Our preparative chemistry customers pack their own columns and run them by gravity or light gas pressure. They need a glass chromatography column with a solvent reservoir and an outlet tap. We make laboratory glassware, with lathe glassblowing, annealing and grinding, and a general machine shop; outside suppliers offer mouldings, metal and sheet work, springs, seals and fasteners.

1. Volume: 3,000 a year.
2. It holds an 80 mL bed of silica gel in a straight section, at least five times as tall as it is wide, with the bands visible. Users have glass wool and sand at the bench.
3. It holds at least 250 mL of solvent above the bed.
4. The top takes our NS 24/40 ground cones (24 mm at the mouth, 1:10 taper, 40 mm long), held by joint clips.
5. It works with up to 0.5 bar of gas, behind a shield.
6. Two padded stand clamps hold it; they take 20 to 40 mm rounds.
7. At most 480 mm tall, 95 mm wide and 300 g empty.
8. The outlet passes 25 mL/min, throttles to single drops and shuts drip-tight. One hand works it with no more than 0.25 N·m, it stays where it is left, and open or shut shows at a glance.
9. The outlet reaches at least 20 mm into test tubes of 13 mm inside diameter.
10. Nothing wetted may be attacked by, or shed anything into, water, ethanol, acetone, hexane, ethyl acetate or dichloromethane.
11. One tap setting serves from 18 to 30 °C. The tap comes apart without tools for cleaning, and all pieces bear drying at 90 °C.

**Design reasoning**

**From bed to tube**

I start with the bed, because it fixes the tube and most of the height. In a 25 mm bore, 80 mL stands 163 mm high, 6.5 times its width. A 20 mm bore needs 255 mm; those extra 92 mm would take the column past 480 mm. A 30 mm bore gives only 113 mm, or 3.8 widths. So the bore is 25 mm. The parallel part is about 185 mm long, which leaves some 20 mm for sand and gives both clamps a straight grip.

The wall must be clear and stand acetone and dichloromethane, so it is borosilicate glass 3.3. At 2.5 mm wall the tube is 30 mm outside. Gas pressure hardly loads it: 0.05 MPa × 12.5 / 2.5 = 0.25 MPa. Handling and clamping are better served by thick glass, but a 3.5 mm wall would add about 40 g over the parallel length and bring the column to 309 g.

The tube's bottom is round and necks to a 5 mm bore, where the user lodges a wad of glass wool. A sintered disc would hold the silica without wool, but it couldn't be replaced once fines clogged it. The price is that the column can't be packed without wool.

**A reservoir that bears gas**

A cylinder 50 mm outside with a 2 mm wall needs 150 mm of length for 250 mL, about 60 mm more than a bulb, and makes the column too tall. A cylinder 85 mm wide is short enough, but its flat ends would bend: 0.75 × 0.05 × 40.5² / 2² = 15 MPa, against the 7 MPa usually allowed for this glass in tension. A sphere has no flat ends. For 250 mL it must be 78 mm inside; I take 81 mm, which is 85 mm outside with a 2 mm wall. With its drawn-down ends it holds about 280 mL below the neck.

Membrane stress in the sphere is 0.05 × 41.5 / (2 × 2) = 0.5 MPa. In the short cone below, at 54° to the axis, it is 0.05 × 23.7 / (2 × cos 54°) = 1.0 MPa. Local bending at the rolled shoulder comes on top, so I want a proof test.

A separate reservoir on its own ground joint would be easier to store, but it adds a leak path and a second clip under pressure. I fuse everything into one body.

The socket on top is 44 mm long: 40 mm for the standard taper and 4 mm below it. At 0.5 bar the gas lifts a 24 mm cone with 0.05 × 452 = 23 N, so the socket carries a 35 mm rim, standing 2.75 mm proud, for the clip.

**A tap without grease**

A glass key needs grease, which these solvents carry into the product. A needle valve does without, but its knob doesn't show whether it is open. I choose a PTFE plug turning in a polished glass barrel, with its cross hole parallel to the handle. Handle upright is open; handle level is shut.

The hole is 2 mm. At 25 mL/min the liquid moves through it at 0.13 m/s, a loss of a few millimetres of head, so the bed sets the flow. The hole's mouth is about 2.6 mm wide and the ports open to about 3 mm at the seat, so on an 11.9 mm diameter they part some 28° from open. Drops are metered just before that. At 90° about 6 mm of unbroken seat lies between hole and port.

The taper is 1:5. Its half-angle has a tangent of 0.1, at or above the friction of PTFE on polished glass, so the plug shouldn't lock, though at a friction of 0.1 nothing is in hand. At 1:10 the tangent is 0.05 and it could.

PTFE creeps and grows with heat, so something elastic must keep the cone seated. A bought coil spring of stainless steel does this, between a washer and a nut on the plug's tail. It has 1.2 mm wire, 11.4 mm outside diameter and two working coils, so its rate is 70,000 × 1.2⁴ / (8 × 10.2³ × 2) = 8.5 N/mm. With the nut flush with the tail's end it is squeezed 3.5 mm, from 10 to 6.5 mm, and pulls with 30 N. With friction at 0.1 that presses the cone on the glass with 30 / (0.0995 + 0.0995) = 151 N, over about 860 mm²: 0.18 MPa, 3.5 times the gas pressure. Turning takes 151 × 0.1 × 6 = 91 N·mm, plus about 18 N·mm at the washer, so 0.11 N·m at first. Once the plug slides round, friction no longer props it along its axis: the cone settles deeper, the glass carries up to 30 / 0.0995 = 302 N, and the torque can rise to about 0.2 N·m. The same friction holds the setting.

The washer has a D-shaped hole on a flat along the tail. It turns with the plug, the sliding at that end is between washer and glass, and the nut isn't dragged loose. A rim on the washer, 1.5 mm deep, runs round the barrel's end with 0.15 mm to spare and keeps the washer central while the tail passes through. The cone stops 4.5 mm short of the barrel's small end, so wear can be taken up before anything bottoms.

PTFE changes its crystal form near 19 °C, so from 18 to 30 °C it grows about 0.5%, and the plug widens by 11.9 × 0.005 = 0.06 mm. At 1:5 that moves it 0.3 mm outward; the tail's own growth gives a little back, leaving about 0.2 mm. The spring's pull changes by 0.2 × 8.5 = 1.7 N, or 6%, so the seat stays pressed, and once the plug has been turned the torque is about 0.21 N·m or less. If it warms at rest, though, friction holds the cone back from sliding outward. At a friction of 0.08 the glass then carries up to 30 / (0.0995 - 0.0796) = 1,500 N, and the first turn could take 0.7 N·m; at 0.1 the spring no longer limits it. Plug and barrel need a steeper taper, to be worked out before release. An 8 × 2 mm nitrile O-ring in the spring's place, squeezed 0.35 mm, would see that squeeze change by over half, and its 45 N could bring the torque to 0.3 N·m.

The drip tip is 9 mm outside and ends 54 mm below the plug's axis. The handle reaches 21.5 mm below that axis, so a test tube pushed 20 mm over the tip stays about 12 mm below it. A 35° slant cut lets drops fall from one point.

**Making the pieces**

At 3,000 a year the glass is lathe work: the tube necked from drawn stock with the glass gathered thick at the throat, the bulb blown from tube, the socket tooled from heavy tube, the barrel shaped over a mandrel with throat and tip sealed on. Seams must match inside and out: 32/27 mm between tube and bulb, 28.5/22.5 mm under the socket, 14/5 mm at the throat. Fusing can distort a taper, so both are ground afterwards, and the plug's seat is lapped and polished as well. The barrel's small end is also ground outside, for the washer's rim.

PTFE can't be injection-moulded, so plug and washer are turned from rod and then milled. The handle is polypropylene, also turned: a solid moulding this thick would sink, and its hub needs a true 0.1 mm press fit. The nut, with an inside thread and twenty flutes, is moulded in polypropylene with 1° of draft.

**Order of assembly**

Tube is fused to barrel, then reservoir to tube and socket to reservoir, on one centre line. The body is annealed near 560 °C, ground, lapped, polished and washed. The handle is pressed into the plug until its shoulder meets the counterbore. The plug enters the barrel tail first; washer, spring and nut follow from the other side.

**Check against the brief**

1. 3,000 a year: the processes suit it; not costed.
2. Bed: met; room for 90 mL, and 80 mL stands 6.5 widths high.
3. Solvent: met, about 280 mL.
4. NS 24/40: met by the taper's sizes; the clip's grip on the rim is to be tested.
5. 0.5 bar: membrane stress is low; proof test to be done.
6. Clamps: met, 30 mm.
7. Size and mass: met, at 427 mm, 85 mm and 269 g.
8. Flow and visible state: met. The clamps hold the glass, so one hand is enough if the torque is right. Torque is estimated at 0.11 N·m at first and up to 0.21 N·m once the cone has settled and warmed, within the 0.25 N·m, but the first turn after warming at rest could miss it, at 0.7 N·m or more, until the taper is changed; torque, drop control, holding of the setting and drip-tightness are to be tested.
9. Test tubes: met, with 2 mm all round the tip.
10. Solvents: met; only glass and PTFE are wetted.
11. Temperature: the spring's pull changes by only 6% from 18 to 30 °C, but one setting isn't shown to serve while the plug can stick on warming; leak test to be done. The nut comes off by hand in 5.6 turns, and the materials bear 90 °C. Whether the handle's press fit stays tight after drying is to be tested; if it slackens, the hub needs a catch.

Weak spots remain. The throat is 14 mm outside and 5 mm inside, with a section modulus of 265 mm³, so about 27 N sideways at the tip, 69 mm below, brings it to 7 MPa; at 10 mm outside, 9 N would. The tip itself, with 57 mm³ and 33 mm of length, gets there at about 12 N, so a knock should snap the tip first, below the plug, and a shut tap still holds the solvent. A harder knock could snap the throat and spill the bulb's solvent among broken glass. That hazard stays open: the buyer must be asked whether to add a guard round the tap or a tray beneath it. The barrel should be held in the hand when the plug is pushed home. The nut must be slackened before an assembled tap is heated, and reset for work much outside room temperature. There is no stop at open or shut; the user goes by the handle.

design.py (build123d, millimetres) builds the pieces and their assembly, and ends with product, the parts list, where each made piece names the folder of its shop programs. Its other words: bodies: what moves as one, the first standing still; joins: how the copies of a body hold; joints: a tree, each at 0 in the pose drawn; after: joints that move first; holds_by: the pair that keeps a setting, or hand, or load; order: each copy with the way it comes from, and how far; show: about six seconds of the product at work; stands: false if it is held, hung or bolted down; mounted: what a wall, door or bench holds; comes_out: pulls right out; carries: the load of its use; yearly: how many are made in a year; spec: the ratings, loads, sizes and flows of such a product.

FILE: design.py
"""Glass chromatography column with a 250 mL reservoir and a PTFE stopcock."""
from math import acos, atan2, cos, hypot, radians, sin, tan

from build123d import *


# Heights above the point of the drip tip
COCK_Z, THROAT_Z, BOTTOM_Z, SEAM_Z = 54, 69, 86, 284
BULB_Z, COLLAR_Z, SOCKET_Z = 326.5, 372, 383

# Socket, NS 24/40
NS_D, NS_L, NS_TAPER, LEAD_IN = 24, 40, 1 / 10, 0.5
SOCKET_L, SOCKET_TOP_D, SOCKET_FOOT_D = 44, 29.5, 28.5
RIM_D, RIM_H, RIM_R = 35, 6, 2.5
TAPER_END, FOOT_WALL, THINNING_L = 3, 3, 7  # under the taper the wall thins gently, through the seal, to the neck's

# Reservoir and column tube
BULB_D, NECK_D, COLLAR_D, SEAM_D = 85, 32.5, 35, 32
HEEL_D, HEEL_H = 42.5, 5.4  # the rolled shoulder where the bulb is drawn down to the tube
BULB_WALL = 2
TUBE_D, FLARE_L = 30, 12
TUBE_WALL = 2.5
BLEND_R, EASE_R = 3, 20  # blends at steps, and at slight changes of slope

# Stopcock barrel, along x from the column's axis
SEAT_D, SEAT_TAPER = 14.5, 1 / 5
SMALL_X, WIDE_X, BARREL_WALL = -16, 13, 3
BEAD_X, BEAD_H, BEAD_R = 11.5, 1.5, 1.2
STEM_D, PORT_D, PORT_L, SEAL_R = 10, 2.5, 9, 0.8
THROAT_D, THROAT_BORE = 14, 5  # thick, so that a knock snaps the tip first, below the plug
PORT_FLARE, PORT_SINK = 30, 0.5  # the ports open toward the seat, so no sharp edge meets the plug
EDGE = 0.3  # chamfer in the barrel's small end, the flow hole and the washer
ROOT_D, ROOT_L = 14.5, 12  # the tip flares into the barrel; measured at and from the plug's axis
TIP_D, TIP_BORE, TIP_FUNNEL, TIP_SLANT, POLISH_R = 9, 6, 21, 35, 0.4

# Plug
CONE_X, WAIST_X, WAIST_R = 11.5, 14.5, 1.5
HEAD_D, HEAD_X, HEAD_CHAMFER, HANDLE_X = 14, 29, 0.5, 23
SEAT_PRESS = 0.02  # what the PTFE gives on its diameter, with creep, under the spring's 30 N
FLOW_D = 2
THREAD_D, PITCH, TAIL_CHAMFER = 8, 1.25, 0.8  # M8
RUN_OUT, SHOULDER_R = 2.5, 0.4  # the thread runs out short of the cone, so the tail has no notch
CENTRE_D = 2  # 60 degree centre hole in the tail
FLAT_Z = 3  # keys the washer below the thread's root

# Handle
HANDLE_L, KNOB_D, KNOB_L, SHANK_D, STOP_D, HUB_TAPER_L = 43, 5.8, 5, 5.2, 6.8, 4
HANDLE_HOLE, HANDLE_PRESS = 6, 0.1
STOP_Z, STOP_PLAY = 6, 0.1  # pressed in until its shoulder meets a counterbore in the head

# Washer, spring and nut
WASHER_D, WASHER_T, LIP_L = 18, 3, 1.5  # the lip runs round the barrel's small end
WASHER_PLAY, KEY_R = 0.15, 1.1
WIRE, SPRING_D, COILS = 1.2, 11.4, 4  # two coils work, two are closed ends
SPRING_FREE, SPRING_L = 10, 6.5  # squeezed 3.5, it keeps the cone seated with 30 N
# The nut engages 5.7 of thread, less the flat's quarter, and shears it with 0.5 MPa when snug
NUT_D, NUT_L, NUT_R, NUT_EDGE_R, FLUTES, FLUTE_R, DRAFT = 15, 7, 1, 0.5, 20, 0.5, 1

WASHER_X = SMALL_X - WASHER_T
NUT_X = WASHER_X - SPRING_L
TAIL_X = NUT_X - NUT_L
THREAD_X = -CONE_X - RUN_OUT
TOP_Z = SOCKET_Z + SOCKET_L
TIP_L = COCK_Z + POLISH_R


def socket_r(z):
    """Radius of the socket's 1:10 taper."""
    return (NS_D - (SOCKET_L - z) * NS_TAPER) / 2


def seat_r(x):
    """Radius of the 1:5 taper that plug and barrel share."""
    return (SEAT_D - (WIDE_X - x) * SEAT_TAPER) / 2


def barrel_r(x):
    return seat_r(x) + BARREL_WALL


def tangent(radius, r, z):
    """Where the line from (r, z) touches a sphere about the origin, on the equator's side."""
    turn = acos(radius / hypot(r, z))
    angle = atan2(z, r) + (turn if z < 0 else -turn)
    return radius * cos(angle), radius * sin(angle)


# Profiles about an axis: (r, z) is a corner, (r, z, R) a rounded one, (r, z, rm, zm) an arc through (rm, zm)
SOCKET_OUT = [(SOCKET_FOOT_D / 2, 0), (SOCKET_TOP_D / 2, SOCKET_L - RIM_H - 0.5, 1),
              (RIM_D / 2, SOCKET_L - RIM_H + 1.5, RIM_R), (RIM_D / 2, SOCKET_L, RIM_R), (NS_D / 2 + LEAD_IN, SOCKET_L)]
SOCKET_IN = [(SOCKET_FOOT_D / 2 - FOOT_WALL, 0), (socket_r(TAPER_END), TAPER_END, BLEND_R),
             (socket_r(SOCKET_L - LEAD_IN), SOCKET_L - LEAD_IN), (NS_D / 2 + LEAD_IN, SOCKET_L)]

FOOT, COLLAR, NECK = SEAM_Z - BULB_Z, COLLAR_Z - BULB_Z, SOCKET_Z - BULB_Z
BULB_HEEL, BULB_SHOULDER = (HEEL_D / 2, FOOT + HEEL_H), (COLLAR_D / 2, COLLAR - 6.5)
BULB_OUT = [(SEAM_D / 2, FOOT), (SEAM_D / 2, FOOT + 1.5, BULB_WALL), (HEEL_D / 2 - 1, FOOT + 3, BLEND_R), (*BULB_HEEL, BLEND_R),
            tangent(BULB_D / 2, *BULB_HEEL), (*tangent(BULB_D / 2, *BULB_SHOULDER), BULB_D / 2, 0), (*BULB_SHOULDER, BLEND_R),
            (COLLAR_D / 2, COLLAR - 1, BLEND_R), (NECK_D / 2, COLLAR + 1, BLEND_R),
            (NECK_D / 2, NECK - 3.5, BLEND_R), (SOCKET_FOOT_D / 2, NECK - 1.2, BULB_WALL), (SOCKET_FOOT_D / 2, NECK)]
# The bore meets the tube's below and the socket's above without a step
ROOM_R = BULB_D / 2 - BULB_WALL
ROOM_KNEE, ROOM_SHOULDER = (SEAM_D / 2 - TUBE_WALL, FOOT + 2.3), (COLLAR_D / 2 - BULB_WALL, COLLAR - 7.5)
BULB_IN = [(ROOM_KNEE[0], FOOT), (*ROOM_KNEE, 2 * BULB_WALL), tangent(ROOM_R, *ROOM_KNEE),
           (*tangent(ROOM_R, *ROOM_SHOULDER), ROOM_R, 0), (*ROOM_SHOULDER, BLEND_R + BULB_WALL),
           (NECK_D / 2 - BULB_WALL, NECK - THINNING_L, EASE_R), (SOCKET_IN[0][0], NECK)]

TUBE_L, TUBE_KNEE = SEAM_Z - BOTTOM_Z, (THROAT_D / 2, -TUBE_D / 2 + 0.5)
TUBE_OUT = [(THROAT_D / 2, THROAT_Z - BOTTOM_Z), (*TUBE_KNEE, BLEND_R), tangent(TUBE_D / 2, *TUBE_KNEE),
            (TUBE_D / 2, 0, TUBE_D / 2 * cos(radians(30)), -TUBE_D / 2 * sin(radians(30))),
            (TUBE_D / 2, TUBE_L - FLARE_L, EASE_R), (SEAM_D / 2, TUBE_L - 2, EASE_R), (SEAM_D / 2, TUBE_L)]
BORE_R, BORE_KNEE = TUBE_D / 2 - TUBE_WALL, (THROAT_BORE / 2, -TUBE_D / 2 + 2)
TUBE_IN = [(THROAT_BORE / 2, THROAT_Z - BOTTOM_Z), (*BORE_KNEE, BLEND_R + TUBE_WALL), tangent(BORE_R, *BORE_KNEE),
           (BORE_R, 0, BORE_R * cos(radians(30)), -BORE_R * sin(radians(30))), (BORE_R, TUBE_L - FLARE_L, EASE_R),
           (SEAM_D / 2 - TUBE_WALL, TUBE_L - 2, EASE_R), (SEAM_D / 2 - TUBE_WALL, TUBE_L)]

SMALL_BEAD, WIDE_BEAD = barrel_r(-BEAD_X) + BEAD_H, barrel_r(BEAD_X) + BEAD_H
BARREL_IN = [(seat_r(SMALL_X) + EDGE, SMALL_X), *[(seat_r(x), x) for x in (SMALL_X + EDGE, WIDE_X - LEAD_IN)],
             (SEAT_D / 2 + LEAD_IN, WIDE_X)]
BARREL_OUT = [BARREL_IN[0], (barrel_r(SMALL_X), SMALL_X, POLISH_R), (barrel_r(-BEAD_X - 2), -BEAD_X - 2, SEAL_R),
              (SMALL_BEAD, -BEAD_X - 1, BEAD_R), (SMALL_BEAD, -BEAD_X + 1, BEAD_R), (barrel_r(-BEAD_X + 2), -BEAD_X + 2, SEAL_R),
              (barrel_r(BEAD_X - 2.5), BEAD_X - 2.5, SEAL_R), (WIDE_BEAD, BEAD_X - 1.5, BEAD_R), (WIDE_BEAD, WIDE_X, BEAD_H),
              BARREL_IN[-1]]
ROOT = [(ROOT_D / 2, 0), (STEM_D / 2, ROOT_L, EASE_R)]
PORT_Z = seat_r(0) + PORT_SINK
PORT = [(PORT_D / 2 + 2 * tan(radians(PORT_FLARE)), PORT_Z - 2), (PORT_D / 2, PORT_Z, SEAL_R), (PORT_D / 2, PORT_L, EASE_R)]
THROAT_OUT = [(THROAT_D / 2, 0), (THROAT_D / 2, THROAT_Z - COCK_Z)]
THROAT_IN = [*PORT, (THROAT_BORE / 2, THROAT_Z - COCK_Z)]
TIP_OUT = [*ROOT, (TIP_D / 2, TIP_FUNNEL, EASE_R), (TIP_D / 2, TIP_L)]
TIP_IN = [*PORT, (TIP_BORE / 2, TIP_FUNNEL, EASE_R), (TIP_BORE / 2, TIP_L)]

CONE = [(seat_r(x) + SEAT_PRESS / 2, x) for x in (-CONE_X, CONE_X)]
WAIST_ROOT = CONE[1][0] - (WAIST_X - CONE_X)
TAIL = [(THREAD_D / 2 - TAIL_CHAMFER, TAIL_X), (THREAD_D / 2, TAIL_X + TAIL_CHAMFER), (THREAD_D / 2, -CONE_X, SHOULDER_R)]
HEAD = [(WAIST_ROOT, WAIST_X, WAIST_R), (HEAD_D / 2, WAIST_X + HEAD_D / 2 - WAIST_ROOT),
        (HEAD_D / 2, HEAD_X - HEAD_CHAMFER), (HEAD_D / 2 - HEAD_CHAMFER, HEAD_X)]
SINK_Z = seat_r(0) - EDGE
FLOW_HOLE = [(FLOW_D / 2 + 1, -SINK_Z - 1), (FLOW_D / 2, -SINK_Z), (FLOW_D / 2, SINK_Z), (FLOW_D / 2 + 1, SINK_Z + 1)]

# Each arm of the handle, from its end inward
HUB_D, KNOB_Z = HANDLE_HOLE + HANDLE_PRESS, HANDLE_L / 2 - KNOB_L
ARM = [(KNOB_D / 2, HANDLE_L / 2, 0.8), (KNOB_D / 2, KNOB_Z, 0.5), (SHANK_D / 2, KNOB_Z - 0.5, 0.5),
       (SHANK_D / 2, HEAD_D / 2 + HUB_TAPER_L, BLEND_R)]
HANDLE_OUT = [*[(r, -z, radius) for r, z, radius in ARM], (HUB_D / 2, -HEAD_D / 2), (HUB_D / 2, STOP_Z),
              (STOP_D / 2, STOP_Z), (STOP_D / 2, HEAD_D / 2), *ARM[::-1]]

NUT_OUT = [(NUT_D / 2, 0, NUT_EDGE_R), (NUT_D / 2 - NUT_L * tan(radians(DRAFT)), NUT_L, NUT_R)]

# Sketch planes whose y is the axis of a profile
UP, DOWN, ACROSS = Plane.XZ, Plane.XZ.reverse(), Plane.ZX
ON_BASE = (Align.CENTER, Align.CENTER, Align.MIN)


def half_section(profile, plane):
    """The face between a profile and its axis."""
    points = [(0, profile[0][1]), *profile, (0, profile[-1][1])]
    with BuildSketch() as half:
        with BuildLine():
            for a, b in zip(points, points[1:] + points[:1]):
                if len(b) == 4:
                    ThreePointArc(a[:2], b[2:], b[:2])
                else:
                    Line(a[:2], b[:2])
        make_face()
        for r, z, radius in (p for p in profile if len(p) == 3):
            fillet(half.vertices().sort_by_distance((r, z, 0))[0], radius)
    return plane * half.sketch


def make_socket():
    with BuildPart() as socket:
        revolve(half_section(SOCKET_OUT, UP), Axis.Z)
        revolve(half_section(SOCKET_IN, UP), Axis.Z, mode=Mode.SUBTRACT)
    return socket.part


def make_reservoir():
    with BuildPart() as reservoir:
        revolve(half_section(BULB_OUT, UP), Axis.Z)
        revolve(half_section(BULB_IN, UP), Axis.Z, mode=Mode.SUBTRACT)
    return reservoir.part


def make_column_tube():
    with BuildPart() as tube:
        revolve(half_section(TUBE_OUT, UP), Axis.Z)
        revolve(half_section(TUBE_IN, UP), Axis.Z, mode=Mode.SUBTRACT)
    return tube.part


def make_stopcock_barrel():
    with BuildPart() as barrel:
        revolve(half_section(BARREL_OUT, ACROSS), Axis.X)
        # Throat and drip tip, sealed on
        revolve(half_section(THROAT_OUT, UP), Axis.Z)
        revolve(half_section(TIP_OUT, DOWN), Axis.Z)
        fillet(barrel.edges().filter_by(GeomType.BSPLINE), SEAL_R)
        # Seat and ports
        revolve(half_section(BARREL_IN, ACROSS), Axis.X, mode=Mode.SUBTRACT)
        revolve(half_section(THROAT_IN, UP), Axis.Z, mode=Mode.SUBTRACT)
        revolve(half_section(TIP_IN, DOWN), Axis.Z, mode=Mode.SUBTRACT)
        # The slant sheds each drop from one point; its edges are fire-polished
        slant = Plane((-TIP_D / 2, 0, -TIP_L)).rotated((0, -TIP_SLANT, 0))
        split(bisect_by=slant)
        fillet(barrel.faces().filter_by(slant).edges(), POLISH_R)
    return barrel.part


def make_plug():
    with BuildPart() as plug:
        revolve(half_section(TAIL + CONE + HEAD, ACROSS), Axis.X)
        with Locations(Plane.YZ.offset(TAIL_X)):
            Cone(CENTRE_D / 2, 0, CENTRE_D * cos(radians(30)), align=ON_BASE, mode=Mode.SUBTRACT)
        # The holes are parallel, so the handle points along the flow
        revolve(half_section(FLOW_HOLE, UP), Axis.Z, mode=Mode.SUBTRACT)
        with Locations((HANDLE_X, 0, HEAD_D / 2)):
            CounterBoreHole(HANDLE_HOLE / 2, STOP_D / 2 + STOP_PLAY, HEAD_D / 2 - STOP_Z)
        with Locations(((TAIL_X - CONE_X) / 2, 0, FLAT_Z)):
            Box(-CONE_X - TAIL_X, THREAD_D, THREAD_D, align=ON_BASE, mode=Mode.SUBTRACT)
    return plug.part


def make_handle():
    with BuildPart() as handle:
        revolve(half_section(HANDLE_OUT, UP), Axis.Z)
    return handle.part


def make_washer():
    with BuildPart() as washer:
        Cylinder(WASHER_D / 2, WASHER_T, align=ON_BASE)
        # The D-hole turns it with the plug, so the nut feels no drag
        with BuildSketch() as hole:
            Circle(THREAD_D / 2 + WASHER_PLAY)
            split(bisect_by=Plane.YZ.offset(FLAT_Z + WASHER_PLAY), keep=Keep.BOTTOM)
            fillet(hole.vertices().group_by(Axis.X)[-1], KEY_R)
        extrude(amount=WASHER_T, mode=Mode.SUBTRACT)
        chamfer(washer.faces().sort_by(Axis.Z)[0].inner_wires()[0].edges(), EDGE)
        # The lip keeps it central on the glass while the tail passes through
        with BuildSketch():
            Circle(WASHER_D / 2)
            Circle(barrel_r(SMALL_X + LIP_L) + WASHER_PLAY, mode=Mode.SUBTRACT)
        extrude(amount=-LIP_L)
    return washer.part


def make_spring():
    """The spring at its working length, its coils drawn evenly."""
    with BuildPart() as spring:
        with BuildLine():
            coil = Helix((SPRING_L - WIRE) / COILS, SPRING_L - WIRE, (SPRING_D - WIRE) / 2, center=(0, 0, WIRE / 2))
        with BuildSketch(Plane(coil @ 0, z_dir=coil % 0)):
            Circle(WIRE / 2)
        sweep(is_frenet=True)
    return spring.part


def make_nut():
    with BuildPart() as nut:
        revolve(half_section(NUT_OUT, UP), Axis.Z)
        with PolarLocations(NUT_D / 2 + FLUTE_R / 4, FLUTES, start_angle=180 / FLUTES):
            Cone(FLUTE_R, FLUTE_R + NUT_L * tan(radians(DRAFT)), NUT_L, align=ON_BASE, mode=Mode.SUBTRACT)
        Hole(THREAD_D / 2)
        chamfer(nut.edges(Select.LAST).filter_by(GeomType.CIRCLE), LEAD_IN)
    return nut.part


if __name__ == "__main__":
    assembly = Compound(children=[
        Location((0, 0, BOTTOM_Z)) * make_column_tube(),  # Column tube-1
        Location((0, 0, BULB_Z)) * make_reservoir(),  # Reservoir-1
        Location((0, 0, SOCKET_Z)) * make_socket(),  # Socket-1
        Location((0, 0, COCK_Z)) * make_stopcock_barrel(),  # Stopcock barrel-1
        Location((0, 0, COCK_Z)) * make_plug(),  # Plug-1
        Location((HANDLE_X, 0, COCK_Z)) * make_handle(),  # Handle-1
        Location((SMALL_X, 0, COCK_Z), (0, -90, 0)) * make_washer(),  # Washer-1
        Location((WASHER_X, 0, COCK_Z), (0, -90, 0)) * make_spring(),  # Spring-1
        Location((NUT_X, 0, COCK_Z), (0, -90, 0)) * make_nut(),  # Nut-1
    ])

GLASS, BLUE = "borosilicate glass 3.3", "#2f3d98 plastic"
GLASS_BODY = ["Column tube-1", "Reservoir-1", "Socket-1", "Stopcock barrel-1"]
NUT_OFF, NUT_TOUCH = (360 * travel / PITCH for travel in (-NUT_L, SPRING_L - SPRING_FREE))
PLUG_OUT = round(WIDE_X - TAIL_X) + 2
ON_NUT, ON_HANDLE = [NUT_X - NUT_L / 2, 0, COCK_Z + NUT_D / 2], [HANDLE_X, 0, COCK_Z + KNOB_Z]
ON_HEAD = [HANDLE_X, -HEAD_D / 2, COCK_Z]
NUT_DRAG = [["Nut-1", "Spring-1"], ["Nut-1", "Plug-1"]]
PLUG_DRAG = [["Plug-1", "Stopcock barrel-1"], ["Washer-1", "Stopcock barrel-1"]]

product = {
    "name": "Glass chromatography column with 250 mL reservoir",
    "yearly": 3000,
    "pieces": {
        "Column tube": {"folder": "column_tube", "material": GLASS, "finish": "clear"},
        "Reservoir": {"folder": "reservoir", "material": GLASS, "finish": "clear"},
        "Socket": {"folder": "socket", "material": GLASS, "finish": "frosted glass"},  # only its ground bore is frosted
        "Stopcock barrel": {"folder": "stopcock_barrel", "material": GLASS, "finish": "clear"},
        "Plug": {"folder": "plug", "material": "PTFE", "finish": "white plastic",
                 "threads": [{"male": True, "d": THREAD_D, "pitch": PITCH, "from": [TAIL_X, 0, 0], "to": [THREAD_X, 0, 0]}]},
        "Handle": {"folder": "handle", "material": "PP", "finish": BLUE},
        "Washer": {"folder": "washer", "material": "PTFE", "finish": "white plastic"},
        "Spring": {"bought": f"compression spring {WIRE} x {SPRING_D} x {SPRING_FREE}, {COILS} coils, ends closed and ground",
                   "material": "stainless steel", "finish": "polished steel"},
        "Nut": {"folder": "nut", "material": "PP", "finish": BLUE,
                "threads": [{"male": False, "d": THREAD_D, "pitch": PITCH, "from": [0, 0, 0], "to": [0, 0, NUT_L]}]},
    },
    "bodies": {"glass": GLASS_BODY, "washer": ["Washer-1", "Spring-1"], "plug": ["Plug-1", "Handle-1"], "nut": ["Nut-1"]},
    "joins": [["Column tube-1", "Stopcock barrel-1", "weld"], ["Reservoir-1", "Column tube-1", "weld"],
              ["Socket-1", "Reservoir-1", "weld"], ["Handle-1", "Plug-1", "press"]],
    "joints": [
        # Plug and keyed washer turn as one
        {"name": "stopcock", "type": "hinge", "on": "glass", "moves": "washer", "at": [0, 0, COCK_Z], "axis": [1, 0, 0],
         "holds_by": ["Plug-1", "Stopcock barrel-1"]},
        # With the nut off, the plug draws out through washer and spring, which drop into the hand
        {"name": "plug", "type": "slide", "on": "washer", "moves": "plug", "at": [SMALL_X, 0, COCK_Z], "axis": [1, 0, 0],
         "range": [0, PLUG_OUT], "comes_out": True, "after": {"nut": NUT_OFF}},
        {"name": "nut", "type": "screw", "on": "plug", "moves": "nut", "at": [NUT_X, 0, COCK_Z], "axis": [1, 0, 0],
         "pitch": PITCH, "range": [NUT_OFF, 0], "comes_out": True, "holds_by": ["Nut-1", "Spring-1"]},
    ],
    "order": [
        {"put": ["Stopcock barrel-1"]},
        {"put": ["Column tube-1"], "from": [0, 0, 1], "travel": 20},
        {"put": ["Reservoir-1"], "from": [0, 0, 1], "travel": 20},
        {"put": ["Socket-1"], "from": [0, 0, 1], "travel": 20},
        {"group": "key", "steps": [{"put": ["Plug-1"]}, {"put": ["Handle-1"], "from": [0, 0, 1], "travel": 35}]},
        {"put": ["@key"], "from": [1, 0, 0], "travel": 75},
        {"put": ["Washer-1"], "from": [-1, 0, 0], "travel": 35},
        {"put": ["Spring-1"], "from": [-1, 0, 0], "travel": 35},
        {"put": ["Nut-1"], "from": [-1, 0, 0], "travel": 35},
    ],
    "show": [{"move": {"stopcock": 90}, "seconds": 1.5}, {"move": {"stopcock": 25}, "seconds": 1.5},
             {"move": {"stopcock": 180}, "seconds": 1.5}, {"move": {"stopcock": 0}, "seconds": 1.5}],
    "stands": False,
    "mounted": ["Column tube-1"],  # in two padded stand clamps
    "carries": [{"on": ["Column tube-1"], "newtons": 6}],  # a wet bed and a bulb full of dichloromethane
    "spec": {
        "size": [BULB_D, BULB_D, TOP_Z], "grams": 269,
        "range_c": [0, 110],  # one setting of the nut serves from 18 to 30; it is reset for work far outside
        "bar": 0.5,  # light gas pressure, the adapter clipped to the socket's bead, assumed; gravity alone gives 0.04
        "mates": [["Socket-1", "NS 24/40 socket"]],
        "wetted": [*GLASS_BODY, "Plug-1"],
        "meets": ["water", "ethanol", "acetone", "hexane", "ethyl acetate", "dichloromethane"],
        "flows": [{"of": "water", "bar": 0.5, "in": [0, 0, TOP_Z - 5], "out": [0, 0, 8],
                   "open": {"stopcock": 0}, "shut": {"stopcock": 90}, "bore": FLOW_D}],
        "loads": [{"joint": "stopcock", "newton_metres": 0.2}, {"in": "Reservoir-1", "bar": 0.5},
                  {"on": "Socket-1", "newtons": 40, "way": [0, 0, -1], "at": [0, 0, TOP_Z]}],
        "acts": [
            {"act": "fit the plug", "joint": "plug", "from": PLUG_OUT, "to": 0, "grip": "Plug-1", "at": ON_HEAD,
             "hold": "Stopcock barrel-1", "by": PLUG_DRAG[:1],
             "curve": [[PLUG_OUT, 0.05], [SEAT_PRESS / SEAT_TAPER, 0.05], [0, 20]], "source": "worked"},
            {"act": "snug the nut", "joint": "nut", "from": NUT_OFF, "to": 0, "grip": "Nut-1", "at": ON_NUT, "hold": "Handle-1",
             "by": NUT_DRAG, "curve": [[NUT_OFF, 3], [NUT_TOUCH, 5], [NUT_TOUCH / 2, 30], [0, 55]], "source": "worked"},
            {"act": "lift", "mate": "stand clamp", "from": 0, "to": 100, "grip": "Column tube-1", "at": [0, 0, SEAM_Z - 40],
             "by": ["weight"], "curve": [[0, 2.6], [100, 2.6]], "source": "worked"},
            {"act": "shut the stopcock", "joint": "stopcock", "from": 0, "to": 90, "grip": "Handle-1", "at": ON_HANDLE,
             "hold": "Stopcock barrel-1", "by": PLUG_DRAG, "curve": [[0, 0], [2, 130], [6, 110], [90, 110]], "source": "worked"},
            {"act": "ground joint", "mate": "NS 24/40 cone", "from": 0, "to": NS_L, "hold": "Socket-1",
             "by": ["ground taper"], "curve": [[0, 0], [NS_L - 0.2, 0.5], [NS_L, 20]], "source": "worked"},
            {"act": "open the stopcock and meter", "joint": "stopcock", "from": 90, "to": 0, "grip": "Handle-1", "at": ON_HANDLE,
             "hold": "Stopcock barrel-1", "by": PLUG_DRAG, "curve": [[90, 0], [88, 130], [84, 110], [0, 110]], "source": "worked"},
            {"act": "pull the ground joint out", "mate": "NS 24/40 cone", "from": 0, "to": NS_L, "hold": "Socket-1",
             "by": ["ground taper"], "curve": [[0, 15], [0.2, 0.5], [NS_L, 0]], "source": "worked"},
            {"act": "unscrew the nut to clean", "joint": "nut", "from": 0, "to": NUT_OFF, "grip": "Nut-1", "at": ON_NUT, "hold": "Handle-1",
             "by": NUT_DRAG, "curve": [[0, 45], [NUT_TOUCH / 2, 25], [NUT_TOUCH, 5], [NUT_OFF, 3]], "source": "worked"},
            # The 1:5 cone doesn't lock itself on polished glass, so only its weight drags
            {"act": "draw the plug out", "joint": "plug", "from": 0, "to": PLUG_OUT, "grip": "Plug-1", "at": ON_HEAD,
             "hold": "Stopcock barrel-1", "by": PLUG_DRAG[:1], "curve": [[0, 0.05], [PLUG_OUT, 0.05]], "source": "worked"},
        ],
    },
}
